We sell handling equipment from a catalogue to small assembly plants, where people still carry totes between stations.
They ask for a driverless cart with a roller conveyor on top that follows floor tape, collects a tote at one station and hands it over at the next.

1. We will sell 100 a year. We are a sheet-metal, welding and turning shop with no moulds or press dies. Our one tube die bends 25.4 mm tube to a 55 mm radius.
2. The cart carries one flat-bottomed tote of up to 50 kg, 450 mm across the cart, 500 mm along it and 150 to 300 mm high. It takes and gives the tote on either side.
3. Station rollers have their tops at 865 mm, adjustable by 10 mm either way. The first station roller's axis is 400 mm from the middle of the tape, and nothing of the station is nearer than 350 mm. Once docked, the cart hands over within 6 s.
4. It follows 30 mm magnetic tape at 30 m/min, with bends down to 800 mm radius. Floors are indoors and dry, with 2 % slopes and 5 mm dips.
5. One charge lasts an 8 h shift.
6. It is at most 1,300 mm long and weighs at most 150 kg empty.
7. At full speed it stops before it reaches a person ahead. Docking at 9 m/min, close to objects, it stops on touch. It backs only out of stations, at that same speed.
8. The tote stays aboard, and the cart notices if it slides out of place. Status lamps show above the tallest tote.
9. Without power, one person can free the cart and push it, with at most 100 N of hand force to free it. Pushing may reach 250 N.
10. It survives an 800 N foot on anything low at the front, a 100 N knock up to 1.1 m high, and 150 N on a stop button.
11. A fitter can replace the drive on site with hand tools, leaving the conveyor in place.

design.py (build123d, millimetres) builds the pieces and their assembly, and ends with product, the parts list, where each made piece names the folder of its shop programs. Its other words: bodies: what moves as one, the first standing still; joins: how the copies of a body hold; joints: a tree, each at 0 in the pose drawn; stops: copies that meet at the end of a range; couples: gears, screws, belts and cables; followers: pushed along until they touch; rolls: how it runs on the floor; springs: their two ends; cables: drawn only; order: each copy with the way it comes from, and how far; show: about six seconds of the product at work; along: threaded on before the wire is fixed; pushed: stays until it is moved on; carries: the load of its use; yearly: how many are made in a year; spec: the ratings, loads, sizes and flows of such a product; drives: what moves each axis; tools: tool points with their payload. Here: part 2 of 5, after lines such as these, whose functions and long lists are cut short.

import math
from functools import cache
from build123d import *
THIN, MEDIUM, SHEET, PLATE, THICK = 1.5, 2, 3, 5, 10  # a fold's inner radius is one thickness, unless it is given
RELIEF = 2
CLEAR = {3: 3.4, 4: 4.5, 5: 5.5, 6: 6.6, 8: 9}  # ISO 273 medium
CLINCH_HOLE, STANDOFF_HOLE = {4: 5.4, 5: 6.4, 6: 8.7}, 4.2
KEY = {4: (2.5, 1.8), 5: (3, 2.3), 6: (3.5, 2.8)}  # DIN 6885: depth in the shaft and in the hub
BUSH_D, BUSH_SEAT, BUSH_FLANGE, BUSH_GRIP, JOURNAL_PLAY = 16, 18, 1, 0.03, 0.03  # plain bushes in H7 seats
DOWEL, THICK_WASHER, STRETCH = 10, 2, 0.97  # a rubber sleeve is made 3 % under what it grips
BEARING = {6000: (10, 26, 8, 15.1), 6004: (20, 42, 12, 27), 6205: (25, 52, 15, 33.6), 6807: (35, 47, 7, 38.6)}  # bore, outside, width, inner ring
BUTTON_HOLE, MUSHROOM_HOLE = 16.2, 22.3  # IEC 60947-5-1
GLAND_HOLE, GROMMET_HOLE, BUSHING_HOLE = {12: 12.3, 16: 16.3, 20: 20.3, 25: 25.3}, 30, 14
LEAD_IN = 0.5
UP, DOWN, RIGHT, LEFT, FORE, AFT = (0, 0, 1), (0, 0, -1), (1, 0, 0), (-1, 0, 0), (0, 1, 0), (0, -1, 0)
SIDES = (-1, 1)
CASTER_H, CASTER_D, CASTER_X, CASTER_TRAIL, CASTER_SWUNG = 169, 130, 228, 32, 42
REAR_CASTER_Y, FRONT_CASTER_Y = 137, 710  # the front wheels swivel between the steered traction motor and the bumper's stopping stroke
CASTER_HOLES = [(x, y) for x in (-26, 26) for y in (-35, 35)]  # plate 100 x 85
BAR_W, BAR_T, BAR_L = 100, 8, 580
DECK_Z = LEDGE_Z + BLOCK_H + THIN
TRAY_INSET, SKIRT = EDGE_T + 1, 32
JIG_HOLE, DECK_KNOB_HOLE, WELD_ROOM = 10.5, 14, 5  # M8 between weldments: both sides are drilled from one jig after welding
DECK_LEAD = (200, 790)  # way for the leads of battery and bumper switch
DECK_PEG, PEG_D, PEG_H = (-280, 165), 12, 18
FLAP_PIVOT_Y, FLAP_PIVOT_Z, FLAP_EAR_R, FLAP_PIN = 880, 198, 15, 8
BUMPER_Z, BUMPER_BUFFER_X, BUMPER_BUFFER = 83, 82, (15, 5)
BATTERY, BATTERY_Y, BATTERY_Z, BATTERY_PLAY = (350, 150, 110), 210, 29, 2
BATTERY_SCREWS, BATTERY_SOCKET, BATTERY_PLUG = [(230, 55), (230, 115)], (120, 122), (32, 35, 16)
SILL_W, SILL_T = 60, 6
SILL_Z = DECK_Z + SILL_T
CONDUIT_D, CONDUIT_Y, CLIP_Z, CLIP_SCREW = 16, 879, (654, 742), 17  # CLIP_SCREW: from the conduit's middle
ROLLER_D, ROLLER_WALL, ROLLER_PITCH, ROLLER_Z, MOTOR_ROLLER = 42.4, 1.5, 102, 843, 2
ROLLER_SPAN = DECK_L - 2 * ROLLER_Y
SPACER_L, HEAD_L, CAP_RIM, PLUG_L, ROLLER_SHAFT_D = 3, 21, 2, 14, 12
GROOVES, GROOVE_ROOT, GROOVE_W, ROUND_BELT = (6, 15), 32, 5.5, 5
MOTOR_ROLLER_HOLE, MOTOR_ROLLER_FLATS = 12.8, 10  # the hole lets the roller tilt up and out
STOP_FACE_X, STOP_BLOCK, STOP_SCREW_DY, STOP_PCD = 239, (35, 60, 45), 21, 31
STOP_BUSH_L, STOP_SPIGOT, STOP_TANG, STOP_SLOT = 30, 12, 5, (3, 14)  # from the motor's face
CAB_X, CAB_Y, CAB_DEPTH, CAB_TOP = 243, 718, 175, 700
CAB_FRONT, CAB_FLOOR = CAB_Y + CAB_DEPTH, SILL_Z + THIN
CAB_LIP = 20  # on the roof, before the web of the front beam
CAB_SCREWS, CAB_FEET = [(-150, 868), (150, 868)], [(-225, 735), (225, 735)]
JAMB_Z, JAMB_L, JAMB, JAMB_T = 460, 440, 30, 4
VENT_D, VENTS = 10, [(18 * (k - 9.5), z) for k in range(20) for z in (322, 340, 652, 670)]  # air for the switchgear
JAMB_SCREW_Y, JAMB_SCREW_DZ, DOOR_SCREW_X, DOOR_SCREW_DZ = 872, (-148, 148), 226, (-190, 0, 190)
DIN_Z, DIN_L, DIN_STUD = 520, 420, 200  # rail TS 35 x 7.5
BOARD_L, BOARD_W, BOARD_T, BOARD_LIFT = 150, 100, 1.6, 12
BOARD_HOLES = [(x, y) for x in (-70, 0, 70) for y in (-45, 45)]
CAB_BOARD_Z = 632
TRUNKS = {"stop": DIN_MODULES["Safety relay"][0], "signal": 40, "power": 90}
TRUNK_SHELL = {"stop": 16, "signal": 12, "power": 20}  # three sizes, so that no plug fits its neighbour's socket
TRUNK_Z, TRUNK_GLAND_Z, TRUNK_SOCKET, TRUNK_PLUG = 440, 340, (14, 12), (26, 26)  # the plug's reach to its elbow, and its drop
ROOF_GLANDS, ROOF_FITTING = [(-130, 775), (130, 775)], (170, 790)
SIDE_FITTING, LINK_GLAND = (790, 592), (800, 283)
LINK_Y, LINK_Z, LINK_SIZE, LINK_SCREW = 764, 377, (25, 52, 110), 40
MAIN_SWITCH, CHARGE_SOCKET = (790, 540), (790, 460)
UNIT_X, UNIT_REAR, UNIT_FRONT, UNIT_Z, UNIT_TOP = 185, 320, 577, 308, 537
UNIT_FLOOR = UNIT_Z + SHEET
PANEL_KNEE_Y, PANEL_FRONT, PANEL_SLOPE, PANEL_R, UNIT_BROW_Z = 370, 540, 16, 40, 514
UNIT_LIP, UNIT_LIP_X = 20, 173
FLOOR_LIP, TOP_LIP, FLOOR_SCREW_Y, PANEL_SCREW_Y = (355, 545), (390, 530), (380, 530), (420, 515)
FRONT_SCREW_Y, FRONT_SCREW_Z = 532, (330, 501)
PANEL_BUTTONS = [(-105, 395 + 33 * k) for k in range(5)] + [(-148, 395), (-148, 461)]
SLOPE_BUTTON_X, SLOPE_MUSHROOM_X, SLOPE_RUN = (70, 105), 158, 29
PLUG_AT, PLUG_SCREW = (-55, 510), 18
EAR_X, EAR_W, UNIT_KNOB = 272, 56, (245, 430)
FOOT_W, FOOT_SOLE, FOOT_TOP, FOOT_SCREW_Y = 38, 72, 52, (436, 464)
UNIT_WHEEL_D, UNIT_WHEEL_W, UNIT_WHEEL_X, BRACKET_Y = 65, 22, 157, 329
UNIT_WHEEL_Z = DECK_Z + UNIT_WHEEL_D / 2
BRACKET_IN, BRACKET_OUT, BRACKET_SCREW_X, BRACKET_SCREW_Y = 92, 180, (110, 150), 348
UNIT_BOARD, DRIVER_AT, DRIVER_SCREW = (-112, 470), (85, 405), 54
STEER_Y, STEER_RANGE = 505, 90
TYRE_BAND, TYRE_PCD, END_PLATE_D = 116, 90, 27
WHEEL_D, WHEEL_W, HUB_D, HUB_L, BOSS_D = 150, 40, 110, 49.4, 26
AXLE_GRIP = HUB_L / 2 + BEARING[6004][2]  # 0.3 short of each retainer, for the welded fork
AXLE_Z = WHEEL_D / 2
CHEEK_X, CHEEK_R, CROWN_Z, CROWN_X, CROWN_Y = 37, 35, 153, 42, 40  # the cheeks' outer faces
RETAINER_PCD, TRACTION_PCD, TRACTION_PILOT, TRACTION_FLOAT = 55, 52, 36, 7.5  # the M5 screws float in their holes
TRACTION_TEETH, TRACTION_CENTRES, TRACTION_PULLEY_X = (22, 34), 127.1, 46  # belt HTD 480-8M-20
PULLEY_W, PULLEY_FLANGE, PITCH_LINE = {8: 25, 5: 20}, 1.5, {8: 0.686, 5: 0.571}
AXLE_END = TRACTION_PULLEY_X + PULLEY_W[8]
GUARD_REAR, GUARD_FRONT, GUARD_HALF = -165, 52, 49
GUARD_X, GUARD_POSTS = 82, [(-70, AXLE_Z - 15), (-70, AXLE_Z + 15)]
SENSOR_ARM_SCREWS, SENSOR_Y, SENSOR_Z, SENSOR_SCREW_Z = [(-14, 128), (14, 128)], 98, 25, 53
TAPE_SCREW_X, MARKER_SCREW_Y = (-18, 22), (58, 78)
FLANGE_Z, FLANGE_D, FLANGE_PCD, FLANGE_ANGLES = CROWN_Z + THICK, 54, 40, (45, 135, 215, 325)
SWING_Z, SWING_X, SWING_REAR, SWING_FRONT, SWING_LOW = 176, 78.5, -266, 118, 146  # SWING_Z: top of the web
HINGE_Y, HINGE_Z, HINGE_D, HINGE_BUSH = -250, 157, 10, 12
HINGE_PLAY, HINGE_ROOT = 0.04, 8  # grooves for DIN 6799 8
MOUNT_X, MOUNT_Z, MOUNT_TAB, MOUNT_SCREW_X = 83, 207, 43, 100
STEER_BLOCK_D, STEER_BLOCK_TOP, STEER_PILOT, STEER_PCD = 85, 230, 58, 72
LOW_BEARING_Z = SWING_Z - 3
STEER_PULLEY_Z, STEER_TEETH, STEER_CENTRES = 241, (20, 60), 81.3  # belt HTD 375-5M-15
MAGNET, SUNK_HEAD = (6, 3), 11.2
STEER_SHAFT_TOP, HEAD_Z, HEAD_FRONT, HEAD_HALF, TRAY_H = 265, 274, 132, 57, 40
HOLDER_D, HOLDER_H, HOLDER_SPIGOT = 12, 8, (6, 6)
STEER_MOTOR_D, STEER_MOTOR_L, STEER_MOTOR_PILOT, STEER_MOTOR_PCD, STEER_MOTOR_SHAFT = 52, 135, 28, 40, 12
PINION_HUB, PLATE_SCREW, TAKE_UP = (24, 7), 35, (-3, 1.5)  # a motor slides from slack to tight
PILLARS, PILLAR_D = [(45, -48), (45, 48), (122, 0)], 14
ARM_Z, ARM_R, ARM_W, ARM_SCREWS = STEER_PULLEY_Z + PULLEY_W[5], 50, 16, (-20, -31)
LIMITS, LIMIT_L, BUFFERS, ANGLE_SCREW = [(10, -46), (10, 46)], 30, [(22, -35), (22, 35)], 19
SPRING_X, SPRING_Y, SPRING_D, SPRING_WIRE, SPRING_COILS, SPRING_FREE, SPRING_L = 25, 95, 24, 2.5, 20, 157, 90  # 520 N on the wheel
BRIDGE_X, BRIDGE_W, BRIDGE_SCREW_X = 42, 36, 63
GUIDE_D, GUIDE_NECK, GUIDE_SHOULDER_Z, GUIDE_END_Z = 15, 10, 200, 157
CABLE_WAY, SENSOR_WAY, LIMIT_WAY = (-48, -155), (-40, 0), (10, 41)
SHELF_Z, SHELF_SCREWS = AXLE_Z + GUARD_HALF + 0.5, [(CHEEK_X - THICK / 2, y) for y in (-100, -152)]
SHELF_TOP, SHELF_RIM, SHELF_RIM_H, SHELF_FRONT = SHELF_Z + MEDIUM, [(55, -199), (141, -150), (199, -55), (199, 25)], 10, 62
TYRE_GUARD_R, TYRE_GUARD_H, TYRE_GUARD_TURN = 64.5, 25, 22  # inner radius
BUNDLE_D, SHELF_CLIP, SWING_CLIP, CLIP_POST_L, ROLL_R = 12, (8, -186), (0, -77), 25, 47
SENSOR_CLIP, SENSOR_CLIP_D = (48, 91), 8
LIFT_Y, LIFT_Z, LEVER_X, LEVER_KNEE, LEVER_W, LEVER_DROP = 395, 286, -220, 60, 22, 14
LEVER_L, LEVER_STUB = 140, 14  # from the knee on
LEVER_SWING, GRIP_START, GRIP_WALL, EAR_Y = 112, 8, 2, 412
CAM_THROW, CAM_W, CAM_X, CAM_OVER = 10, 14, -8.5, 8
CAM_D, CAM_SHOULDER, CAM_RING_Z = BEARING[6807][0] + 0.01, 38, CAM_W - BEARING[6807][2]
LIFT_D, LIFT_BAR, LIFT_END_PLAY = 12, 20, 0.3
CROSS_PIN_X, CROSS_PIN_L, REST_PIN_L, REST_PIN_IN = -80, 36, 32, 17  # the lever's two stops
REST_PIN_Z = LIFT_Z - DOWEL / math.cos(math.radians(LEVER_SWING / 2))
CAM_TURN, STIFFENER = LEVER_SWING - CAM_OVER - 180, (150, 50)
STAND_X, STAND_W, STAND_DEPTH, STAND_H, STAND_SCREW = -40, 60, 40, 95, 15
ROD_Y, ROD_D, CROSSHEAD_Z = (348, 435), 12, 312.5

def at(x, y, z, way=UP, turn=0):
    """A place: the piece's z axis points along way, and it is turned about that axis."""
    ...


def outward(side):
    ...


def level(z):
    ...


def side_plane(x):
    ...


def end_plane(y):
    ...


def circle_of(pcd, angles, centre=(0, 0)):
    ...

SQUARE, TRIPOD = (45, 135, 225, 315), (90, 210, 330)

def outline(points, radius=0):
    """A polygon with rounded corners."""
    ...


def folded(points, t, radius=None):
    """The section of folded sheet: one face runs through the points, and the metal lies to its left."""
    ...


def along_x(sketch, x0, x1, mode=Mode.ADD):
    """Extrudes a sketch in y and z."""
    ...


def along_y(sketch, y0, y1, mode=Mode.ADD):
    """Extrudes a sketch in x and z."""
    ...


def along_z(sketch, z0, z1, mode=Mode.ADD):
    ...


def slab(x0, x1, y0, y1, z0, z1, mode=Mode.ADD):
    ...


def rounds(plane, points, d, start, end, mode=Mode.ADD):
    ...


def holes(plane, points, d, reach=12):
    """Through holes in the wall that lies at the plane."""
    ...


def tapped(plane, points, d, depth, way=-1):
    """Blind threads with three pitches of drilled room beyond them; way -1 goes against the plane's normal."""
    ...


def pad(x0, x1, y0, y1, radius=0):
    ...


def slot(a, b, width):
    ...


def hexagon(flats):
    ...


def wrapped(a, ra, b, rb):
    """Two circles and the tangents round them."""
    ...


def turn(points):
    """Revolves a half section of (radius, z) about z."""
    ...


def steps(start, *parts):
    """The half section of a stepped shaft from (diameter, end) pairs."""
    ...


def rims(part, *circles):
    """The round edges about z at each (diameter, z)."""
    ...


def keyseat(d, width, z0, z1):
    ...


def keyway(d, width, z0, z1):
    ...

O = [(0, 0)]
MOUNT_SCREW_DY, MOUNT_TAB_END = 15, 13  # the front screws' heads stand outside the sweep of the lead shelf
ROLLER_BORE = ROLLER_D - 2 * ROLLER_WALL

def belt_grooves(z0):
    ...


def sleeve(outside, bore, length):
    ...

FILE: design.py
# ================================================================ cabinet
def make_cabinet():
    """Back wall with sides, floor and roof folded from it; it opens to the front. The roof's lip hands a push on the door to the frame."""
    high, corner = CAB_TOP - SILL_Z, 2 * THIN + 0.5
    on_floor = lambda points: [(x, y - CAB_Y) for x, y in points]
    on_side = lambda points: [(y - CAB_Y, z - SILL_Z) for y, z in points]
    on_back = lambda points: [(x, z - SILL_Z) for x, z in points]
    with BuildPart() as p:
        along_z(folded([(-CAB_X, CAB_DEPTH), (-CAB_X, 0), (CAB_X, 0), (CAB_X, CAB_DEPTH)], THIN), corner, high - corner)
        along_x(folded([(CAB_DEPTH, high + CAB_LIP), (CAB_DEPTH, high), (0, high), (0, 0), (CAB_DEPTH, 0)], THIN), corner - CAB_X, CAB_X - corner)
        for s in SIDES:
            slab(s * CAB_X, s * (CAB_X - THIN), corner + RELIEF, CAB_DEPTH, 0, high)
            holes(side_plane(s * CAB_X), on_side([(JAMB_SCREW_Y, JAMB_Z + z) for z in JAMB_SCREW_DZ]), CLEAR[4], 2)
        left, right = side_plane(-CAB_X), side_plane(CAB_X)
        holes(left, on_side([SIDE_FITTING]), GLAND_HOLE[20], 2)
        holes(left, on_side([LINK_GLAND]), GLAND_HOLE[12], 2)
        holes(left, on_side([(LINK_Y, LINK_Z + s * LINK_SCREW) for s in SIDES]), CLEAR[4], 2)
        holes(right, on_side([MAIN_SWITCH, CHARGE_SOCKET]), MUSHROOM_HOLE, 2)
        holes(Plane.XY, on_floor(CAB_SCREWS + CAB_FEET), CLEAR[6], 2)
        holes(Plane.XY, on_floor([DECK_LEAD]), GROMMET_HOLE, 2)
        holes(level(high), on_floor(ROOF_GLANDS + [ROOF_FITTING]), GLAND_HOLE[25], 2)
        holes(end_plane(0), on_back([(x, TRUNK_GLAND_Z) for x in TRUNKS.values()]), GLAND_HOLE[16], 2)
        holes(end_plane(0), on_back([(s * DIN_STUD, DIN_Z) for s in SIDES]), 4, 2)
        holes(end_plane(0), on_back([(x, CAB_BOARD_Z + z) for x, z in BOARD_HOLES]), STANDOFF_HOLE, 2)
    return p.part


def make_cabinet_foot():
    return sleeve(20, CLEAR[6], SILL_T)


def make_door_jamb():
    """Angle 30 x 30 x 4."""
    with BuildPart() as p:
        along_z(outline([(0, 0), (JAMB, 0), (JAMB, JAMB_T), (JAMB_T, JAMB_T), (JAMB_T, JAMB), (0, JAMB)]), -JAMB_L / 2, JAMB_L / 2)
        holes(side_plane(0), [(CAB_FRONT - JAMB_SCREW_Y, z) for z in JAMB_SCREW_DZ], 4, 6)
        holes(end_plane(0), [(CAB_X - THIN - DOOR_SCREW_X, z) for z in DOOR_SCREW_DZ], 4, 6)
    return p.part


def make_cabinet_door():
    low, high, x = CAB_FLOOR + 0.5 - JAMB_Z, CAB_TOP - THIN - 0.5 - JAMB_Z, CAB_X - THIN - 0.5
    with BuildPart() as p:
        along_x(folded([(-12, low), (THIN, low), (THIN, high), (-12, high)], THIN), -x, x)
        holes(end_plane(0), [(s * DOOR_SCREW_X, z) for s in SIDES for z in DOOR_SCREW_DZ], CLEAR[4], 2)
        holes(end_plane(0), [(u, z - JAMB_Z) for u, z in VENTS], VENT_D, 2)
    return p.part


def make_control_board():
    with BuildPart() as p:
        along_z(pad(-BOARD_L / 2, BOARD_L / 2, -BOARD_W / 2, BOARD_W / 2), 0, BOARD_T)
        holes(Plane.XY, BOARD_HOLES, 3.2)
    return p.part


# ================================================================ middle unit, drawn from the middle of its rear lower edge
UNIT_L = UNIT_FRONT - UNIT_REAR
PANEL_REAR_Z = UNIT_TOP - (PANEL_KNEE_Y - UNIT_REAR) * math.tan(math.radians(PANEL_SLOPE))
SLOPE = Location((0, PANEL_KNEE_Y, UNIT_TOP), (PANEL_SLOPE, 0, 0)) * Pos(0, -SLOPE_RUN, 0)  # the line of the buttons on the slope
UNIT_BOARD_HOLES = [(UNIT_BOARD[0] + y, UNIT_BOARD[1] + x) for x, y in BOARD_HOLES]


def in_unit(points):
    return [(x, y - UNIT_REAR) for x, y in points]


def unit_side(points):
    return [(y - UNIT_REAR, z - UNIT_Z) for y, z in points]


def make_unit_base():
    """Floor of the unit, with two ears that hook over the feet."""
    with BuildPart() as p:
        along_z(pad(-UNIT_X, UNIT_X, 0, UNIT_L, 3), 0, SHEET)
        along_y(folded([(EAR_X, -28), (EAR_X, SHEET), (-EAR_X, SHEET), (-EAR_X, -28)], SHEET), EAR_Y - UNIT_REAR, EAR_Y + EAR_W - UNIT_REAR)
        along_z(pad(-14, LIMITS[0][0] + 14, ROD_Y[0] - 20 - UNIT_REAR, STEER_Y + LIMITS[0][1] + 16 - UNIT_REAR, 3), 0, SHEET, Mode.SUBTRACT)  # crosshead and rear limit switch
        along_z(slot(*in_unit([(STEER_CENTRES, STEER_Y - 10), (STEER_CENTRES, STEER_Y + 6)]), STEER_MOTOR_D + 12), 0, SHEET, Mode.SUBTRACT)
        holes(Plane.XY, in_unit([(x, STEER_Y + y) for x, y in (CABLE_WAY, SENSOR_WAY, LIMIT_WAY)]), GROMMET_HOLE)  # the leads' plugs pass these
        holes(Plane.XY, in_unit([(s * UNIT_KNOB[0], UNIT_KNOB[1]) for s in SIDES]), CLEAR[6])
        holes(Plane.XY, in_unit([(s * UNIT_LIP_X, y) for s in SIDES for y in FLOOR_SCREW_Y]), CLEAR[4])
        holes(Plane.XY, in_unit([(s * x, BRACKET_SCREW_Y) for s in SIDES for x in BRACKET_SCREW_X]), CLINCH_HOLE[5])
        holes(Plane.XY, in_unit([(DRIVER_AT[0] + s * DRIVER_SCREW, DRIVER_AT[1]) for s in SIDES]), CLINCH_HOLE[4])
        holes(Plane.XY, in_unit(UNIT_BOARD_HOLES), STANDOFF_HOLE)
    return p.part


def make_unit_shell():
    """Rear wall and both sides, with lips for the base and the panel."""
    top, low = UNIT_TOP - THIN - UNIT_Z, SHEET
    rear = PANEL_REAR_Z - THIN - 0.5
    with BuildPart() as p:
        along_z(folded([(-UNIT_X, UNIT_L), (-UNIT_X, 0), (UNIT_X, 0), (UNIT_X, UNIT_L)], THIN), low, top)
        along_x(outline(unit_side([(UNIT_REAR, UNIT_Z), (UNIT_FRONT, UNIT_Z), (UNIT_FRONT, UNIT_BROW_Z), (PANEL_FRONT, UNIT_TOP - THIN), (PANEL_KNEE_Y + 4, UNIT_TOP - THIN),
                                   (UNIT_REAR + 4, rear + 0.2), (UNIT_REAR, rear + 0.2)])), -UNIT_X, UNIT_X, Mode.INTERSECT)
        for s in SIDES:
            x, inner = s * UNIT_X, s * (UNIT_X - UNIT_LIP)
            for (y0, y1), z, way in ((FLOOR_LIP, low, 1), (TOP_LIP, top, -1)):
                y0, y1 = y0 - UNIT_REAR, y1 - UNIT_REAR
                slab(x, inner, y0 - RELIEF, y1 + RELIEF, z, z + way * (2 * THIN + RELIEF), Mode.SUBTRACT)
                along_y(folded([(inner, z), (x, z), (x, z + way * 10)][::s * way], THIN), y0, y1)
            holes(level(low), in_unit([(s * UNIT_LIP_X, y) for y in FLOOR_SCREW_Y]), CLINCH_HOLE[4], 2)
            holes(level(top), in_unit([(s * UNIT_LIP_X, y) for y in PANEL_SCREW_Y]), CLINCH_HOLE[4], 2)
            holes(side_plane(x), unit_side([(FRONT_SCREW_Y, z) for z in FRONT_SCREW_Z]), CLEAR[4], 2)
    return p.part


def make_unit_front():
    x, low, high = UNIT_X - THIN, SHEET + 4, UNIT_BROW_Z - UNIT_Z - 5
    tab = FRONT_SCREW_Y - 10 - UNIT_REAR
    with BuildPart() as p:
        along_x(folded(unit_side([(UNIT_FRONT, UNIT_FLOOR), (UNIT_FRONT, UNIT_BROW_Z), (PANEL_FRONT + 0.5, UNIT_TOP - THIN - 0.3)]), THIN), 0.3 - x, x - 0.3)
        for s in SIDES:
            slab(s * (x - 2 * THIN - RELIEF), s * x, UNIT_L - THIN, UNIT_L, 0, high + RELIEF, Mode.SUBTRACT)
        along_z(folded([(x, tab), (x, UNIT_L), (-x, UNIT_L), (-x, tab)], THIN), low, high)
        for s in SIDES:
            holes(side_plane(s * x), unit_side([(FRONT_SCREW_Y, z) for z in FRONT_SCREW_Z]), CLINCH_HOLE[4], 2)
        for name, u in TRUNKS.items():
            holes(end_plane(UNIT_L), [(u, TRUNK_Z - UNIT_Z)], GLAND_HOLE[TRUNK_SHELL[name]], 2)
    return p.part


def make_control_panel():
    top, slope = level(UNIT_TOP - UNIT_Z), Plane(Pos(0, -UNIT_REAR, -UNIT_Z) * SLOPE)
    with BuildPart() as p:
        along_x(folded(unit_side([(PANEL_FRONT, UNIT_TOP), (PANEL_KNEE_Y, UNIT_TOP), (UNIT_REAR, PANEL_REAR_Z)]), THIN, PANEL_R), -UNIT_X, UNIT_X)
        holes(top, in_unit(PANEL_BUTTONS + [PLUG_AT]), BUTTON_HOLE, 2)
        holes(top, in_unit([(PLUG_AT[0], PLUG_AT[1] + s * PLUG_SCREW) for s in SIDES]), CLEAR[4], 2)
        holes(top, in_unit([(s * UNIT_LIP_X, y) for s in SIDES for y in PANEL_SCREW_Y]), CLEAR[4], 2)
        holes(slope, [(x, 0) for x in SLOPE_BUTTON_X], BUTTON_HOLE, 2)
        holes(slope, [(SLOPE_MUSHROOM_X, 0)], MUSHROOM_HOLE, 2)
    return p.part


def make_unit_foot():
    high = UNIT_Z - DECK_Z
    with BuildPart() as p:
        along_x(folded([(FOOT_TOP, high), (0, high), (0, 0), (FOOT_SOLE, 0)], PLATE), -FOOT_W / 2, FOOT_W / 2)
        holes(Plane.XY, [(0, y - EAR_Y) for y in FOOT_SCREW_Y], CLEAR[6])
        holes(level(high), [(0, UNIT_KNOB[1] - EAR_Y)], CLINCH_HOLE[6])
    return p.part


def wheel_bracket(side):
    """A triangular plate that hangs under the base; its origin is above the wheel's axle."""
    inner, outer, drop = side * (BRACKET_IN - UNIT_WHEEL_X), side * (BRACKET_OUT - UNIT_WHEEL_X), UNIT_WHEEL_Z - UNIT_Z
    with BuildPart() as p:
        along_x(folded([(30, 0), (0, 0), (0, drop - 20)], SHEET), inner, outer)
        along_y(outline([(inner, 1), (inner, -14), (-side * 4, drop - 10), (side * 14, drop - 10), (outer, -14), (outer, 1)]), -1, 31, Mode.INTERSECT)
        along_y(slot((-side * 6, -24), (-side * 3, -36), 14), 0, SHEET, Mode.SUBTRACT)
        holes(end_plane(0), [(0, drop)], CLEAR[6])
        holes(Plane.XY, [(side * (x - UNIT_WHEEL_X), BRACKET_SCREW_Y - BRACKET_Y) for x in BRACKET_SCREW_X], CLEAR[5])
    return p.part


def make_left_wheel_bracket():
    return wheel_bracket(-1)


def make_right_wheel_bracket():
    return wheel_bracket(1)


# ================================================================ suspension, drawn from the floor under the steering axis
MOUNT_SCREW_Y = (REAR_CASTER_Y + MOUNT_SCREW_DY, FRONT_CASTER_Y - MOUNT_SCREW_DY)
STAND_SCREWS = [(STAND_X + s * STAND_SCREW, LIFT_Y) for s in SIDES]


def in_drive(points):
    return [(x, y - STEER_Y) for x, y in points]


def make_mounting_channel():
    """Four tabs go under the caster bars; two lugs take the hinge pin."""
    rear, front = REAR_CASTER_Y + BAR_W / 2 + WELD_ROOM - STEER_Y, FRONT_CASTER_Y - BAR_W / 2 - WELD_ROOM - STEER_Y
    tab_z, brim, x, lap = CASTER_H - SHEET, MOUNT_SCREW_X + 15, MOUNT_X, BAR_W / 2 - MOUNT_SCREW_DY + MOUNT_TAB_END
    with BuildPart() as p:
        along_y(folded([(x, tab_z), (x, MOUNT_Z), (-x, MOUNT_Z), (-x, tab_z)], SHEET), rear, front)
        for s in SIDES:
            for end, way in ((rear, 1), (front, -1)):
                slab(s * (x - SHEET), s * x, end, end + way * (MOUNT_TAB + 4), tab_z, tab_z + 2 * SHEET + RELIEF, Mode.SUBTRACT)
                along_y(folded([(s * (x - SHEET), tab_z + 12), (s * (x - SHEET), tab_z), (s * brim, tab_z)][::s], SHEET), end, end + way * MOUNT_TAB)
                slab(s * (x + SHEET + RELIEF), s * brim, end - way * (lap + WELD_ROOM), end, tab_z, CASTER_H)
            along_x(outline([(HINGE_Y - 15, tab_z), (HINGE_Y - 15, HINGE_Z - 14), (HINGE_Y + 15, HINGE_Z - 14), (HINGE_Y + 35, tab_z)]), s * x, s * (x - SHEET))
        for s in SIDES:
            with Locations(at(s * x, HINGE_Y, HINGE_Z, outward(s))):
                CounterSinkHole(HINGE_D / 2, HINGE_D / 2 + LEAD_IN, 2 * SHEET, 90)
        holes(level(tab_z), in_drive([(s * MOUNT_SCREW_X, y) for s in SIDES for y in MOUNT_SCREW_Y]), JIG_HOLE, 4)
        crown = level(MOUNT_Z)
        along_z(pad(-60, 60, -82, 52, 6), MOUNT_Z - SHEET, MOUNT_Z, Mode.SUBTRACT)
        along_z(slot((-SPRING_X, SPRING_Y), (SPRING_X, SPRING_Y), 30), MOUNT_Z - SHEET, MOUNT_Z, Mode.SUBTRACT)
        holes(crown, in_drive([(0, ROD_Y[0])]), 24, 4)
        holes(crown, [CABLE_WAY], GROMMET_HOLE, 4)
        holes(crown, in_drive(STAND_SCREWS), CLEAR[8], 4)
        holes(crown, [(s * BRIDGE_SCREW_X, SPRING_Y) for s in SIDES], CLINCH_HOLE[5], 4)
    return p.part


def make_channel_stiffener():
    """Welded under the channel's crown, where the lift bears on it."""
    long, wide = STIFFENER
    with BuildPart() as p:
        slab(-long / 2, long / 2, -wide / 2, wide / 2, 0, THICK)
        holes(Plane.XY, [(x, y - LIFT_Y) for x, y in STAND_SCREWS], CLEAR[8])
    return p.part


def make_swing_channel():
    x, web = SWING_X, level(SWING_Z)
    with BuildPart() as p:
        along_y(folded([(x, SWING_LOW), (x, SWING_Z), (-x, SWING_Z), (-x, SWING_LOW)], PLATE), SWING_REAR, SWING_FRONT)
        holes(side_plane(0), [(HINGE_Y, HINGE_Z)], HINGE_BUSH, x)
        holes(web, O, STEER_PILOT + 0.3, 6)
        holes(web, circle_of(STEER_PCD, SQUARE) + in_drive([(0, y) for y in ROD_Y]), CLEAR[6], 6)
        holes(web, [CABLE_WAY], GLAND_HOLE[20], 6)
        holes(web, [(SWING_CLIP[0], SWING_CLIP[1] - CLIP_SCREW)], 4, 6)
        for s in SIDES:
            along_z(slot((s * SPRING_X, SPRING_Y - 2), (s * SPRING_X, SPRING_Y + 3), GUIDE_NECK + 1), SWING_Z - PLATE, SWING_Z, Mode.SUBTRACT)
    return p.part


HINGE_GRIP = MOUNT_X + 0.4
HINGE_GROOVES = [(-HINGE_GRIP - 1.05, -HINGE_GRIP), (HINGE_GRIP, HINGE_GRIP + 1.05)]


def make_hinge_pin():
    d, end, (left, right) = HINGE_D - HINGE_PLAY, MOUNT_X + 5, HINGE_GROOVES
    with BuildPart() as p:
        turn(steps(-end, (d, left[0]), (HINGE_ROOT, left[1]), (d, right[0]), (HINGE_ROOT, right[1]), (d, end)))
        chamfer(rims(p, (d, -end), (d, end)), LEAD_IN)
    return p.part


BRIDGE_Z = SWING_Z + SPRING_L


def make_spring_bridge():
    x, foot, high = BRIDGE_X, BRIDGE_SCREW_X + 12, BRIDGE_Z - MOUNT_Z
    with BuildPart() as p:
        along_y(folded([(-foot, 0), (-x, 0), (-x, high), (x, high), (x, 0), (foot, 0)], SHEET), -BRIDGE_W / 2, BRIDGE_W / 2)
        holes(Plane.XY, [(s * BRIDGE_SCREW_X, 0) for s in SIDES], CLEAR[5], 4)
        holes(level(high), [(s * SPRING_X, 0) for s in SIDES], CLEAR[6], 4)
    return p.part


def make_guide_pin():
    """Its shoulder ends the bump, and a washer on its end the droop."""
    length = BRIDGE_Z - GUIDE_END_Z
    with BuildPart() as p:
        turn(steps(0, (GUIDE_NECK, GUIDE_SHOULDER_Z - GUIDE_END_Z), (GUIDE_D, length)))
        chamfer(rims(p, (GUIDE_NECK, 0), (GUIDE_D, length)), LEAD_IN)
        tapped(Plane.XY, O, 6, 12, 1)
        tapped(level(length), O, 6, 12)
    return p.part


def make_wheel_spring():
    return sleeve(SPRING_D, SPRING_D - 2 * SPRING_WIRE, SPRING_L)


# ================================================================ fork and drive wheel
AXLE, MOTOR_AXIS = (0, AXLE_Z), (-TRACTION_CENTRES, AXLE_Z)


def make_fork_crown():
    with BuildPart() as p:
        along_z(pad(-CROWN_X, CROWN_X, -CROWN_Y, CROWN_Y, 6), 0, THICK)
        holes(Plane.XY, O, 20)
        with Locations(Location((0, 0, 0), (180, 0, 0))), Locations(*circle_of(FLANGE_PCD, [-a for a in FLANGE_ANGLES])):
            CounterSinkHole(CLEAR[5] / 2, SUNK_HEAD / 2, counter_sink_angle=90)
    return p.part


def cheek():
    with BuildPart() as p:
        along_x(pad(-CHEEK_R, CHEEK_R, AXLE_Z, CROWN_Z), 0, THICK)
        rounds(side_plane(0), [AXLE], 2 * CHEEK_R, 0, THICK)
    return p.part


def cheek_seat():
    holes(side_plane(0), [AXLE], BEARING[6004][1])
    holes(side_plane(0), circle_of(RETAINER_PCD, TRIPOD, AXLE), 4)


def make_short_cheek():
    with BuildPart() as p:
        add(cheek())
        cheek_seat()
        holes(side_plane(0), SENSOR_ARM_SCREWS, 5)
    return p.part


def make_long_cheek():
    with BuildPart() as p:
        add(cheek())
        along_x(pad(GUARD_REAR, GUARD_FRONT, AXLE_Z - GUARD_HALF + 2, SHELF_Z, 8), 0, THICK)  # backs the belt guard
        fillet([p.edges().filter_by(Axis.X).sort_by_distance((0, s * CHEEK_R, AXLE_Z + GUARD_HALF))[0] for s in SIDES], 8)
        cheek_seat()
        along_x(slot(*((s * TAKE_UP[1] - TRACTION_CENTRES, AXLE_Z) for s in SIDES), TRACTION_PILOT + 0.4), 0, THICK, Mode.SUBTRACT)  # the motor slides to tension its belt
        holes(side_plane(0), circle_of(TRACTION_PCD, SQUARE, MOTOR_AXIS), TRACTION_FLOAT)
        holes(side_plane(0), GUARD_POSTS, 5)
        tapped(level(SHELF_Z), [(THICK / 2, y) for _, y in SHELF_SCREWS], 5, 9)
    return p.part


def make_lead_shelf():
    """The floor under the loop of the fork's leads, with a rim round the outside."""
    rim, left = [Vector(*corner) for corner in SHELF_RIM], SHELF_CLIP[0] - 14
    inset = 2 * MEDIUM + RELIEF
    with BuildPart() as p:
        along_z(outline([(left, SHELF_RIM[0][1]), *SHELF_RIM, (170, SHELF_FRONT), (62, SHELF_FRONT), (50, 24), (0, -22), (-86, -22), (-68, -66), (left, -95)]), 0, MEDIUM)
        holes(Plane.XY, O, 2 * TYRE_GUARD_R - 5)
        for a, b in zip(rim, rim[1:]):
            run = (b - a).normalized()
            wall = Plane(a + run * inset, x_dir=run.cross(Vector(UP)), z_dir=-run)
            extrude(wall * pad(-inset, 1, 0, MEDIUM).moved(Pos(0, 0, RELIEF)), (b - a).length - 2 * (inset - RELIEF), dir=run, mode=Mode.SUBTRACT)
            extrude(wall * folded([(-inset, 0), (0, 0), (0, SHELF_RIM_H)], MEDIUM), (b - a).length - 2 * inset, dir=run)
        holes(Plane.XY, SHELF_SCREWS, CLEAR[5])
        holes(Plane.XY, [(SHELF_CLIP[0], SHELF_CLIP[1] + CLIP_SCREW)], CLEAR[4])
    return p.part


def make_tyre_guard():
    """A half ring, welded on the shelf; the leads wrap round it, away from the tread."""
    with BuildPart() as p:
        with BuildSketch(Plane.XZ):
            add(pad(-TYRE_GUARD_R - MEDIUM, -TYRE_GUARD_R, 0, TYRE_GUARD_H))
        revolve(axis=Axis.Z, revolution_arc=180)
    return p.part


def make_bearing_retainer():
    with BuildPart() as p:
        rounds(side_plane(0), O, 2 * CHEEK_R - 2, 0, SHEET)
        holes(side_plane(0), O, 36)
        holes(side_plane(0), circle_of(RETAINER_PCD, TRIPOD), CLEAR[4])
    return p.part


AXLE_D = BEARING[6004][0]
AXLE_KEYS = [(-16, 16), (TRACTION_PULLEY_X + 1, TRACTION_PULLEY_X + 21)]


def make_axle():
    start, end = 0.5 - AXLE_GRIP, AXLE_END - 0.5
    with BuildPart() as p:
        turn(steps(start, (AXLE_D, end)))
        chamfer(rims(p, (AXLE_D, start), (AXLE_D, end)), LEAD_IN)
        tapped(level(start), O, 8, 16, 1)
        tapped(level(end), O, 8, 16)
        for key in AXLE_KEYS:
            keyseat(AXLE_D, 6, *key)
    return p.part


def make_wheel_hub():
    rim = HUB_D + 0.1
    with BuildPart() as p:
        turn(steps(-HUB_L / 2, (BOSS_D + 0.8, -WHEEL_W / 2 - SHEET), (TYRE_BAND - 2, -WHEEL_W / 2), (rim, WHEEL_W / 2), (BOSS_D + 0.8, HUB_L / 2)))
        holes(Plane.XY, O, AXLE_D, HUB_L)
        chamfer(rims(p, (rim, WHEEL_W / 2)), 1)
        chamfer(rims(p, (AXLE_D, HUB_L / 2)), LEAD_IN)
        keyway(AXLE_D, 6, -HUB_L, HUB_L)
        tapped(level(WHEEL_W / 2), circle_of(TYRE_PCD, SQUARE), 5, 11)
    return p.part


def make_tyre_ring():
    with BuildPart() as p:
        add(sleeve(TYRE_BAND - 2, TYRE_PCD - 16, SHEET))
        holes(Plane.XY, circle_of(TYRE_PCD, SQUARE), CLEAR[5])
    return p.part


def make_axle_end_plate():
    return sleeve(END_PLATE_D, CLEAR[8], PLATE)


def make_belt_guard():
    rear, front, z, depth, corner = GUARD_REAR, GUARD_FRONT, GUARD_HALF, -38, 2 * THIN + 0.5
    with BuildPart() as p:
        along_z(folded([(depth, rear), (THIN, rear), (THIN, front), (depth, front)], THIN), corner - z, z - corner)
        along_y(folded([(depth, -z), (THIN, -z), (THIN, z), (depth, z)], THIN), rear + corner, front - corner)
        holes(side_plane(0), [(y, v - AXLE_Z) for y, v in GUARD_POSTS], CLEAR[5], 2)
    return p.part


def make_sensor_arm():
    """Holds the tape sensor ahead of the wheel and the marker sensor beside it."""
    x = -CHEEK_X - SHEET
    with BuildPart() as p:
        along_z(folded([(40, SENSOR_Y), (x, SENSOR_Y), (x, -25)], SHEET), 40, 140)
        along_x(outline([(-25, 116), (28, 116), (48, 90), (48, 40), (SENSOR_Y, 40), (SENSOR_Y, 95), (85, 95), (30, 140), (-25, 140)]), x, 40, Mode.INTERSECT)
        holes(side_plane(x), SENSOR_ARM_SCREWS, CLEAR[5], 4)
        holes(side_plane(x), [(SENSOR_CLIP[0], SENSOR_CLIP[1] + CLIP_SCREW)], 4, 4)
        holes(side_plane(x), [(y, SENSOR_SCREW_Z) for y in MARKER_SCREW_Y], CLEAR[4], 4)
        holes(end_plane(SENSOR_Y), [(u, SENSOR_SCREW_Z) for u in TAPE_SCREW_X], CLEAR[4], 4)
    return p.part


# ================================================================ steering
STEER_KEY = (STEER_PULLEY_Z + 2, STEER_PULLEY_Z + 20)
STEER_THREAD = (STEER_BLOCK_TOP - 1.5, STEER_PULLEY_Z)  # M25 x 1.5 for the KM5 nut

def make_steering_shaft():
    """Both bearings slide on (h6), and the lock nut clamps them and their spacer to the shoulder."""
    seat, low = BEARING[6205][0], FLANGE_Z - 6
    with BuildPart() as p:
        turn(steps(low, (19.96, FLANGE_Z), (FLANGE_D, LOW_BEARING_Z - 2), (31, LOW_BEARING_Z), (seat, STEER_PULLEY_Z), (19.98, STEER_SHAFT_TOP)))
        chamfer(rims(p, (19.96, low), (19.98, STEER_SHAFT_TOP), (FLANGE_D, FLANGE_Z)), LEAD_IN)
        chamfer(rims(p, (seat, STEER_PULLEY_Z)), 1)
        holes(level(FLANGE_Z), circle_of(FLANGE_PCD, FLANGE_ANGLES), 5, 9)
        holes(level(STEER_SHAFT_TOP), O, HOLDER_SPIGOT[0], HOLDER_SPIGOT[1] + 1)
        keyseat(20, 6, *STEER_KEY)
    return p.part


def make_magnet_holder():
    """Aluminium; it keeps the magnet 5 away from the steel shaft, which would short its field."""
    spigot, long = HOLDER_SPIGOT[0] - 0.05, HOLDER_SPIGOT[1]
    with BuildPart() as p:
        turn(steps(-long, (spigot, 0), (HOLDER_D, HOLDER_H)))
        chamfer(rims(p, (spigot, -long)), LEAD_IN)
        holes(level(HOLDER_H), O, MAGNET[0] + 0.1, MAGNET[1])
    return p.part


def make_bearing_spacer():
    """Lets the lock nut clamp both inner rings without loading the balls."""
    bore, _, width, _ = BEARING[6205]
    return sleeve(31, bore + 0.2, STEER_BLOCK_TOP - LOW_BEARING_Z - 2 * width)


def make_bearing_block():
    _, outside, width, _ = BEARING[6205]
    seat = outside - 0.02  # N7
    with BuildPart() as p:
        turn(steps(LOW_BEARING_Z, (STEER_PILOT, SWING_Z), (STEER_BLOCK_D, STEER_BLOCK_TOP)))
        holes(level(SWING_Z), O, 45, 60)
        holes(level(LOW_BEARING_Z), O, seat, width)
        holes(level(STEER_BLOCK_TOP), O, seat, width)
        chamfer(rims(p, (seat, LOW_BEARING_Z), (seat, STEER_BLOCK_TOP), (STEER_PILOT, LOW_BEARING_Z), (STEER_BLOCK_D, SWING_Z), (STEER_BLOCK_D, STEER_BLOCK_TOP)), LEAD_IN)
        tapped(level(SWING_Z), circle_of(STEER_PCD, SQUARE), 6, 13, 1)
        tapped(level(STEER_BLOCK_TOP), circle_of(STEER_PCD, SQUARE), 6, 13)
    return p.part


def make_steering_base():
    """A tray whose three walls keep fingers from the belt."""
    x, y, corner = HEAD_FRONT + SHEET, HEAD_HALF + PLATE, 2 * SHEET + 1
    with BuildPart() as p:
        along_x(folded([(-y, TRAY_H), (-y, 0), (y, 0), (y, TRAY_H)], SHEET), -15, x - corner)
        along_y(folded([(0, 0), (x, 0), (x, TRAY_H)], SHEET), corner - y, y - corner)
        along_z(pad(-36, 0, -36, 36, 6), 0, SHEET)
        holes(Plane.XY, O, 46)
        holes(Plane.XY, circle_of(STEER_PCD, SQUARE) + PILLARS, CLEAR[6])
    return p.part


def make_steering_head():
    with BuildPart() as p:
        along_z(pad(-14, HEAD_FRONT, -HEAD_HALF, HEAD_HALF, 9), 0, PLATE)
        holes(Plane.XY, PILLARS, CLEAR[6])
        for y, width in ((0, STEER_MOTOR_D + 1), (-PLATE_SCREW, CLEAR[5]), (PLATE_SCREW, CLEAR[5])):
            along_z(slot(*((STEER_CENTRES + x, y) for x in TAKE_UP), width), 0, PLATE, Mode.SUBTRACT)
        holes(Plane.XY, O, 16.2)
        holes(Plane.XY, [(0, s * ANGLE_SCREW) for s in SIDES], 3)
        holes(Plane.XY, LIMITS, 8)
        holes(Plane.XY, BUFFERS, 5)
    return p.part


def make_motor_plate():
    """Hangs under the head on two screws in slots, which tension the steering belt."""
    with BuildPart() as p:
        along_z(pad(-STEER_MOTOR_D / 2, STEER_MOTOR_D / 2, -PLATE_SCREW - 8, PLATE_SCREW + 8, 6), 0, PLATE)
        holes(Plane.XY, O, STEER_MOTOR_PILOT + 0.3)
        holes(Plane.XY, circle_of(STEER_MOTOR_PCD, SQUARE), CLEAR[5])
        holes(Plane.XY, [(0, s * PLATE_SCREW) for s in SIDES], 5)
    return p.part


def pillar(d, length):
    with BuildPart() as p:
        turn(steps(0, (d, length)))
        chamfer(rims(p, (d, 0), (d, length)), LEAD_IN)
        tapped(Plane.XY, O, 6, 13, 1)
        tapped(level(length), O, 6, 13)
    return p.part


def make_steering_pillar():
    return pillar(PILLAR_D, HEAD_Z - STEER_BLOCK_TOP - SHEET)


def make_steering_arm():
    with BuildPart() as p:
        along_z(pad(-ARM_R, 0, -ARM_W / 2, ARM_W / 2, 2), 0, PLATE)
        rounds(Plane.XY, O, 31, 0, PLATE)
        holes(Plane.XY, O, 20.3)
        holes(Plane.XY, [(x, 0) for x in ARM_SCREWS], CLEAR[4])
    return p.part


# ================================================================ wheel lift
# A ball bearing on the cam rolls under the crosshead and lifts the wheel 12, for about 65 N at the grip.
# The cam goes 8 degrees past dead centre, where the wheel springs hold the cross pin on the rest pin.
LIFT_KEY, LIFT_SHOULDER = (CAM_X + 1, CAM_X + CAM_W - 1), STAND_X - STAND_W / 2 - BUSH_FLANGE - LIFT_END_PLAY
CROSS_PIN = Rot(0, 0, LEVER_SWING / 2 + 90 - CAM_TURN) * at(0, 0, CROSS_PIN_X, RIGHT)  # level at half stroke


def make_lift_stand():
    with BuildPart() as p:
        slab(-STAND_W / 2, STAND_W / 2, -STAND_DEPTH / 2, STAND_DEPTH / 2, 0, STAND_H)
        holes(side_plane(0), [(0, LIFT_Z - MOUNT_Z)], BUSH_SEAT, STAND_W)
        holes(side_plane(0), [(0, REST_PIN_Z - MOUNT_Z)], DOWEL, STAND_W)
        tapped(Plane.XY, [(s * STAND_SCREW, 0) for s in SIDES], 8, 16, 1)
    return p.part


def make_lift_shaft():
    seat, end = LIFT_D - JOURNAL_PLAY, CAM_X + CAM_W - 0.5
    with BuildPart() as p:
        turn(steps(LEVER_X - 2, (LEVER_STUB, LEVER_X + PLATE), (LIFT_BAR, LIFT_SHOULDER), (BUSH_D - JOURNAL_PLAY, CAM_X), (seat, end)))
        chamfer(rims(p, (LEVER_STUB, LEVER_X - 2), (seat, end), (BUSH_D - JOURNAL_PLAY, CAM_X)), LEAD_IN)
        holes(Plane(CROSS_PIN), O, DOWEL)
        tapped(level(end), O, 5, 10)
        keyseat(LIFT_D, 4, *LIFT_KEY)
    return p.part


LEVER_ROOT = circle_of(2 * LEVER_KNEE, [180 + LEVER_DROP])[0]


def make_lift_lever():
    """Drawn from its knee; the leg with the grip lies level, so that fingers pass between it and the deck."""
    with BuildPart() as p:
        along_z(slot(LEVER_ROOT, (0, 0), LEVER_W), 0, PLATE)
        along_z(slot((0, 0), (LEVER_L, 0), LEVER_W), 0, PLATE)
        holes(Plane.XY, [LEVER_ROOT], LEVER_STUB + 0.2)
    return p.part


def cam_disc():
    """The seat of the ring's bearing (k5), and a shoulder for its inner ring."""
    with BuildPart() as p:
        turn(steps(0, (CAM_SHOULDER, CAM_RING_Z), (CAM_D, CAM_W)))
        chamfer(rims(p, (CAM_SHOULDER, 0), (CAM_D, CAM_W)), LEAD_IN)
    return p.part


def make_lift_cam():
    with BuildPart() as p:
        add(Pos(CAM_THROW, 0, 0) * cam_disc())
        holes(Plane.XY, O, LIFT_D, CAM_W)
        keyway(LIFT_D, 4, 0, CAM_W)
    return p.part


def make_tie_rod():
    return pillar(ROD_D, CROSSHEAD_Z - SWING_Z)


def make_crosshead():
    half = (ROD_Y[1] - ROD_Y[0]) / 2
    with BuildPart() as p:
        slab(-10, 10, -half - 8, half + 8, 0, THICK)
        holes(Plane.XY, [(0, s * half) for s in SIDES], CLEAR[6])
    return p.part


# ================================================================ bought: fasteners, bearings and transmission
SOCKET = {3: 2, 4: 2.5, 5: 3, 6: 4, 8: 5}
FLATS = {4: (7, 3.2), 5: (8, 4.7), 6: (10, 5.2), 8: (13, 4), 12: (18, 6), 16: (24, 8)}  # nuts: across flats, height; thin ones from M8


@cache
def make_button_screw(d, length):
    r, high = {3: (2.85, 1.65), 4: (3.8, 2.2), 5: (4.75, 2.75), 6: (5.25, 3.3), 8: (7, 4.4)}[d]  # ISO 7380
    with BuildPart() as p:
        with BuildSketch(Plane.XZ):
            with BuildLine():
                Polyline((0.7 * SOCKET[d], high), (0, high), (0, -length), (d / 2 - 0.4, -length), (d / 2, 0.4 - length), (d / 2, 0), (r, 0), (r, 0.15 * high))
                RadiusArc((0.7 * SOCKET[d], high), (r, 0.15 * high), r)
            make_face()
        revolve(axis=Axis.Z)
        along_z(hexagon(SOCKET[d]), 0.4 * high, high, Mode.SUBTRACT)
    return p.part


@cache
def make_cap_screw(d, length):
    with BuildPart() as p:
        turn(steps(-length, (d, 0), ({3: 5.5, 6: 10}[d], d)))  # ISO 4762
        along_z(hexagon(d * 5 / 6), 0.45 * d, d, Mode.SUBTRACT)
    return p.part


def make_hexagon_screw():
    with BuildPart() as p:
        turn(steps(-20, (5, 0)))  # ISO 4017 M5 x 20
        along_z(hexagon(FLATS[5][0]), 0, 3.5)
    return p.part


def make_countersunk_screw():
    with BuildPart() as p:
        turn([(0, -16), (2.5, -16), (2.5, -3.1), (5.6, 0), (0, 0)])  # ISO 10642 M5 x 16
        along_z(hexagon(3), -2.2, 0, Mode.SUBTRACT)
    return p.part


@cache
def make_set_screw(d, length):
    with BuildPart() as p:
        turn([(0, -length), (d / 2 - 0.6, -length), (d / 2, 0.6 - length), (d / 2, 0), (0, 0)])  # ISO 4026
        along_z(hexagon(d / 2), -2.3, 0, Mode.SUBTRACT)
    return p.part


@cache
def make_shoulder_screw(shoulder):
    with BuildPart() as p:
        turn(steps(-9, (6, 0), (FLAP_PIN, shoulder), (13, shoulder + 3.1)))  # DIN 923 M6
        slab(-7, 7, -0.8, 0.8, shoulder + 1.5, shoulder + 3.1, Mode.SUBTRACT)
    return p.part


@cache
def make_nut(d, flats=None, high=None):
    with BuildPart() as p:
        along_z(hexagon(flats or FLATS[d][0]), 0, high or FLATS[d][1])
        holes(Plane.XY, O, d)
    return p.part


@cache
def make_nylon_nut(d):
    flats, high = FLATS[d]
    with BuildPart() as p:
        add(make_nut(d))
        turn([(d / 2, high), (0.47 * flats, high), (0.4 * flats, high + 0.3 * max(d, 10 - d)), (d / 2, high + 0.3 * max(d, 10 - d))])  # ISO 10511
    return p.part


@cache
def make_clinch_nut(d):
    with BuildPart() as p:
        turn(steps(-0.9, (CLINCH_HOLE[d], 0), {4: (7.9, 2), 5: (8.7, 2), 6: (11, 4)}[d]))
        holes(Plane.XY, O, d)
    return p.part


@cache
def make_rod(d, start, end):
    with BuildPart() as p:
        turn(steps(start, (d, end)))
    return p.part


@cache
def make_ring(outside, bore, length):
    return sleeve(outside, bore, length)


@cache
def make_rivet():
    grip = TRAY_INSET + THIN
    with BuildPart() as p:
        with BuildSketch(Plane.XZ):
            with BuildLine():
                Polyline((5.25, 0), (3, 0), (3, -grip), (5.25, -grip))
                TangentArc((0, -grip - 3.6), (5.25, -grip), tangent=(1, 0))
                Line((0, -grip - 3.6), (0, 3.6))
                TangentArc((0, 3.6), (5.25, 0), tangent=(1, 0))
            make_face()
        revolve(axis=Axis.Z)
    return p.part


def make_e_clip():
    with BuildPart() as p:
        add(sleeve(16, 8, 1))  # DIN 6799 8
        along_z(outline([(0, -3.4), (3, -3.4), (9, -4.6), (9, 4.6), (3, 3.4), (0, 3.4)]), 0, 1, Mode.SUBTRACT)
    return p.part


@cache
def make_knob(d, stud, across, high):
    with BuildPart() as p:
        turn(steps(-stud, (d, 0), (across - 6, 4), (across, high)))
        fillet(rims(p, (across, high)), 3)
        rounds(Plane.XY, circle_of(across + 3, range(0, 360, 30)), 5, 4, high, Mode.SUBTRACT)
    return p.part


@cache
def make_key(width, length):
    """DIN 6885 A; it lies along z with its floor at x = 0."""
    with BuildPart() as p:
        along_x(slot((0, width / 2), (0, length - width / 2), width), 0, width)
    return p.part


@cache
def make_inner_ring(size):
    bore, _, width, ring = BEARING[size]
    return sleeve(ring, bore, width)


@cache
def make_outer_ring(size):
    _, outside, width, ring = BEARING[size]
    return sleeve(outside, ring + 0.6, width)


@cache
def make_bush(bore, seat, length, flange):
    with BuildPart() as p:
        turn(steps(BUSH_FLANGE - length, (seat + BUSH_GRIP, 0), (flange, BUSH_FLANGE)))
        holes(Plane.XY, O, bore, length)
    return p.part


@cache
def make_bumper_buffer():
    with BuildPart() as p:
        turn(steps(-6, (5, 0), BUMPER_BUFFER))
    return p.part


def make_deck_peg():
    with BuildPart() as p:
        turn(steps(-8, (6, 0), (PEG_D, PEG_H)))
        fillet(rims(p, (PEG_D, PEG_H)), 2)
    return p.part


def make_lever_grip():
    with BuildPart() as p:
        along_z(slot((0, 0), (LEVER_L, 0), LEVER_W + 2 * GRIP_WALL), -GRIP_WALL, PLATE + GRIP_WALL)
        fillet(p.faces().filter_by(Plane.XY).edges(), GRIP_WALL)
        slab(-LEVER_W, GRIP_START, -LEVER_W, LEVER_W, -PLATE, 2 * PLATE, Mode.SUBTRACT)
        along_z(slot((0, 0), (LEVER_L, 0), LEVER_W * STRETCH), 0, PLATE, Mode.SUBTRACT)
    return p.part


def make_lock_nut():
    with BuildPart() as p:
        turn([(12.5, 0), (16, 0), (19, 1.7), (19, 7), (12.5, 7)])  # KM5
        with PolarLocations(19, 4):
            Box(4, 5, 20, mode=Mode.SUBTRACT)
    return p.part


def tip_radius(teeth, pitch):
    return teeth * pitch / (2 * math.pi) - PITCH_LINE[pitch]


def pulley(teeth, pitch, bore, flanges=(0, 1)):
    """An HTD pulley with a flange at its start (0), its end (1) or both; a belt slides on over a side that has none."""
    r, wide = tip_radius(teeth, pitch), PULLEY_W[pitch]
    with BuildPart() as p:
        with BuildSketch():
            Circle(r)
            with PolarLocations(r - 0.1 * pitch, teeth):
                Circle(0.31 * pitch, mode=Mode.SUBTRACT)
        extrude(amount=wide)
        for z in (end * (wide - PULLEY_FLANGE) for end in flanges):
            rounds(Plane.XY, O, 2 * r + 0.9 * pitch, z, z + PULLEY_FLANGE)
        holes(Plane.XY, O, bore, wide)
    return p.part


def make_wheel_pulley():
    boss = AXLE_GRIP - TRACTION_PULLEY_X
    with BuildPart() as p:
        add(pulley(TRACTION_TEETH[1], 8, AXLE_D, ()))
        rounds(Plane.XY, O, BOSS_D + 0.8, boss, 0)
        holes(Plane.XY, O, AXLE_D, -boss)
        keyway(AXLE_D, 6, boss, PULLEY_W[8])
    return p.part


def make_traction_pulley():
    with BuildPart() as p:
        add(pulley(TRACTION_TEETH[0], 8, 14))
        keyway(14, 5, 0, PULLEY_W[8])
    return p.part


PULLEY_SCREW_ANGLE = 135
PULLEY_SCREW = Rot(0, 0, PULLEY_SCREW_ANGLE) * at(0, 0, PULLEY_W[5] / 2, RIGHT)


def make_steering_pulley():
    with BuildPart() as p:
        add(pulley(STEER_TEETH[1], 5, 20))
        keyway(20, 6, 0, PULLEY_W[5])
        rounds(Plane(PULLEY_SCREW), O, 5, 0, 60, Mode.SUBTRACT)
        holes(level(PULLEY_W[5]), [(x, 0) for x in ARM_SCREWS], 4, 9)
    return p.part


PINION_SCREW_Z = PULLEY_W[5] + PINION_HUB[1] / 2


def make_steering_pinion():
    with BuildPart() as p:
        add(pulley(STEER_TEETH[0], 5, STEER_MOTOR_SHAFT, [1]))
        add(Pos(0, 0, PULLEY_W[5]) * sleeve(PINION_HUB[0], STEER_MOTOR_SHAFT, PINION_HUB[1]))
        keyway(STEER_MOTOR_SHAFT, 4, 0, PULLEY_W[5] + PINION_HUB[1])
        rounds(side_plane(0), [(0, PINION_SCREW_Z)], 4, -20, 0, Mode.SUBTRACT)
    return p.part


def toothed_belt(teeth, pitch, centres, wide):
    """Drawn by its back, on the pulleys' tips; the large pulley is at the origin."""
    small, large = (tip_radius(n, pitch) for n in teeth)
    back, z = 0.3 * pitch, (PULLEY_W[pitch] - wide) / 2
    with BuildPart() as p:
        along_z(wrapped((0, 0), large + back, (centres, 0), small + back), z, z + wide)
        along_z(wrapped((0, 0), large, (centres, 0), small), z, z + wide, Mode.SUBTRACT)
    return p.part


def make_traction_belt():
    return toothed_belt(TRACTION_TEETH, 8, TRACTION_CENTRES, 20)


def make_steering_belt():
    return toothed_belt(STEER_TEETH, 5, STEER_CENTRES, 15)


@cache
def make_roller_belt():
    with BuildPart() as p:
        along_z(slot((0, 0), (ROLLER_PITCH, 0), GROOVE_ROOT + 2 * ROUND_BELT), -ROUND_BELT / 2, ROUND_BELT / 2)
        along_z(slot((0, 0), (ROLLER_PITCH, 0), GROOVE_ROOT), -ROUND_BELT, ROUND_BELT, Mode.SUBTRACT)
        fillet(p.faces().filter_by(Plane.XY).edges(), ROUND_BELT / 2 - 0.1)
    return p.part


# ================================================================ bought: wheels and motors
def make_drive_tyre():
    with BuildPart() as p:
        turn(steps(-WHEEL_W / 2, (WHEEL_D, WHEEL_W / 2)))
        fillet(p.edges().filter_by(GeomType.CIRCLE), 4)
        add(make_tyre_band(), mode=Mode.SUBTRACT)
        holes(Plane.XY, O, HUB_D + 1, WHEEL_W)
    return p.part


def make_tyre_band():
    with BuildPart() as p:
        turn(steps(-WHEEL_W / 2, (TYRE_BAND, -5), (TYRE_BAND + 4, 5), (TYRE_BAND, WHEEL_W / 2)))
        holes(Plane.XY, O, HUB_D, WHEEL_W)
    return p.part


@cache
def make_caster_hub():
    half = [(6.1, 21), (15, 21), (19, 12), (44, 9), (52, 17), (56, 17), (56, 5), (59, 5)]
    with BuildPart() as p:
        turn(half + [(r, -z) for r, z in half[::-1]])
    return p.part


@cache
def make_caster_tyre():
    with BuildPart() as p:
        turn(steps(-18, (CASTER_D, 18)))
        fillet(p.edges().filter_by(GeomType.CIRCLE), 5)
        holes(Plane.XY, O, 112, 20)
        holes(Plane.XY, O, 118, 5)
    return p.part


def caster_plate():
    along_z(pad(-42.5, 42.5, -50, 50, 8), CASTER_H - 4, CASTER_H)
    holes(level(CASTER_H), CASTER_HOLES, CLEAR[8], 4)


def caster_legs(axle, top, shoulders):
    z = CASTER_D / 2
    for s in SIDES:
        along_x(outline([(shoulders[0], top), (shoulders[1], top), (axle + 14, z), (axle - 14, z)]), s * 22, s * 25)
        rounds(side_plane(0), [(axle, z)], 28, s * 22, s * 25)
        along_x(Pos(axle, z) * hexagon(17), s * 25, s * 32)
    rounds(side_plane(0), [(axle, z)], 12, -25, 25)


@cache
def make_fixed_caster():
    with BuildPart() as p:
        caster_plate()
        caster_legs(0, CASTER_H - 4, (-27, 27))
    return p.part


@cache
def make_swivel_plate():
    with BuildPart() as p:
        caster_plate()
        turn(steps(CASTER_H - 28, (30, CASTER_H - 24.1), (16, CASTER_H - 14), (62, CASTER_H - 4)))
    return p.part


@cache
def make_swivel_fork():
    with BuildPart() as p:
        rounds(Plane.XY, O, 68, CASTER_H - 24, CASTER_H - 14.1)
        holes(level(CASTER_H - 20), O, 16.1)
        caster_legs(-CASTER_TRAIL, CASTER_H - 20, (-26, 22))
    return p.part


@cache
def make_unit_wheel():
    with BuildPart() as p:
        turn(steps(0, (16, 1), (UNIT_WHEEL_D, UNIT_WHEEL_W + 1), (16, UNIT_WHEEL_W + 2.5)))
        fillet(rims(p, (UNIT_WHEEL_D, 1), (UNIT_WHEEL_D, UNIT_WHEEL_W + 1)), 4)
        holes(Plane.XY, O, FLAP_PIN + 0.2, 30)
    return p.part


def gearmotor(body, pilot, shaft, pcd, thread):
    """Its mounting face lies at z = 0; body gives its diameters from the far end on."""
    with BuildPart() as p:
        turn(steps(*body, pilot))
        holes(level(pilot[1]), O, shaft + 0.1, 20)
        holes(Plane.XY, circle_of(pcd, SQUARE), thread, 2.5 * thread)
    return p.part


def make_traction_motor():
    return gearmotor((-160, (56, -128), (62, -62), (60, -58), (62, 0)), (TRACTION_PILOT - 0.04, 4), 17, TRACTION_PCD, 5)


def make_traction_shaft():
    shoulder = TRACTION_PULLEY_X - CHEEK_X + THICK
    end = shoulder + PULLEY_W[8] - 0.5
    with BuildPart() as p:
        turn(steps(-15.9, (17, shoulder), (14, end)))
        along_x(slot((0, shoulder + 4), (0, end - 4), 5), 4, 9)
        holes(level(end), O, 6, 14)
    return p.part


def make_steering_motor():
    return gearmotor((-STEER_MOTOR_L, (42, -68), (STEER_MOTOR_D, 0)), (STEER_MOTOR_PILOT, 3), STEER_MOTOR_SHAFT, STEER_MOTOR_PCD, 5)


def make_steering_motor_shaft():
    with BuildPart() as p:
        turn(steps(-16.9, (STEER_MOTOR_SHAFT - 0.02, 25)))
        add(Pos(STEER_MOTOR_SHAFT / 2 - KEY[4][0], 0, 7) * make_key(4, 16))
    return p.part


@cache
def make_stop_motor():
    return gearmotor((-98, (32, -84), (36, -40), (34, -38), (37, 0)), (BUSH_SEAT - 0.04, 2), 8, STOP_PCD, 3)


@cache
def make_stop_motor_shaft():
    end = STOP_SLOT[1] - 0.5
    with BuildPart() as p:
        turn(steps(-17.9, (7.98, end)))
        for s in SIDES:
            slab(-4, 4, s * STOP_TANG / 2, s * 4, STOP_SLOT[0] - 0.5, end, Mode.SUBTRACT)
    return p.part


def make_motor_roller():
    """The fixed shaft with motor, gear and brake, from the rear guide plate on."""
    with BuildPart() as p:
        turn(steps(0, (16, 520), (36, 800), (16, ROLLER_SPAN), (12, ROLLER_SPAN + 15)))
        for s in SIDES:
            slab(s * MOTOR_ROLLER_FLATS / 2, s * 8, -8, 8, ROLLER_SPAN, ROLLER_SPAN + 15, Mode.SUBTRACT)
        holes(Plane.XY, O, 6, 14)
    return p.part


def make_motor_roller_tube():
    with BuildPart() as p:
        turn(steps(SPACER_L, (ROLLER_D, ROLLER_SPAN - SPACER_L)))
        holes(Plane.XY, O, 16.1, ROLLER_SPAN)
        rounds(Plane.XY, O, ROLLER_BORE, 35, ROLLER_SPAN - 20, Mode.SUBTRACT)
        belt_grooves(SPACER_L)
    return p.part


# ================================================================ bought: electrics
BATTERY_INSERTS = [(y - BATTERY_Y, z - BATTERY_Z) for y, z in BATTERY_SCREWS]


def make_battery():
    x, y, z = BATTERY
    with BuildPart() as p:
        slab(-x / 2, x / 2, -y / 2, y / 2, 0, z)
        fillet(p.edges(), 4)
        holes(side_plane(x / 2), BATTERY_INSERTS, 6, 10)
    return p.part
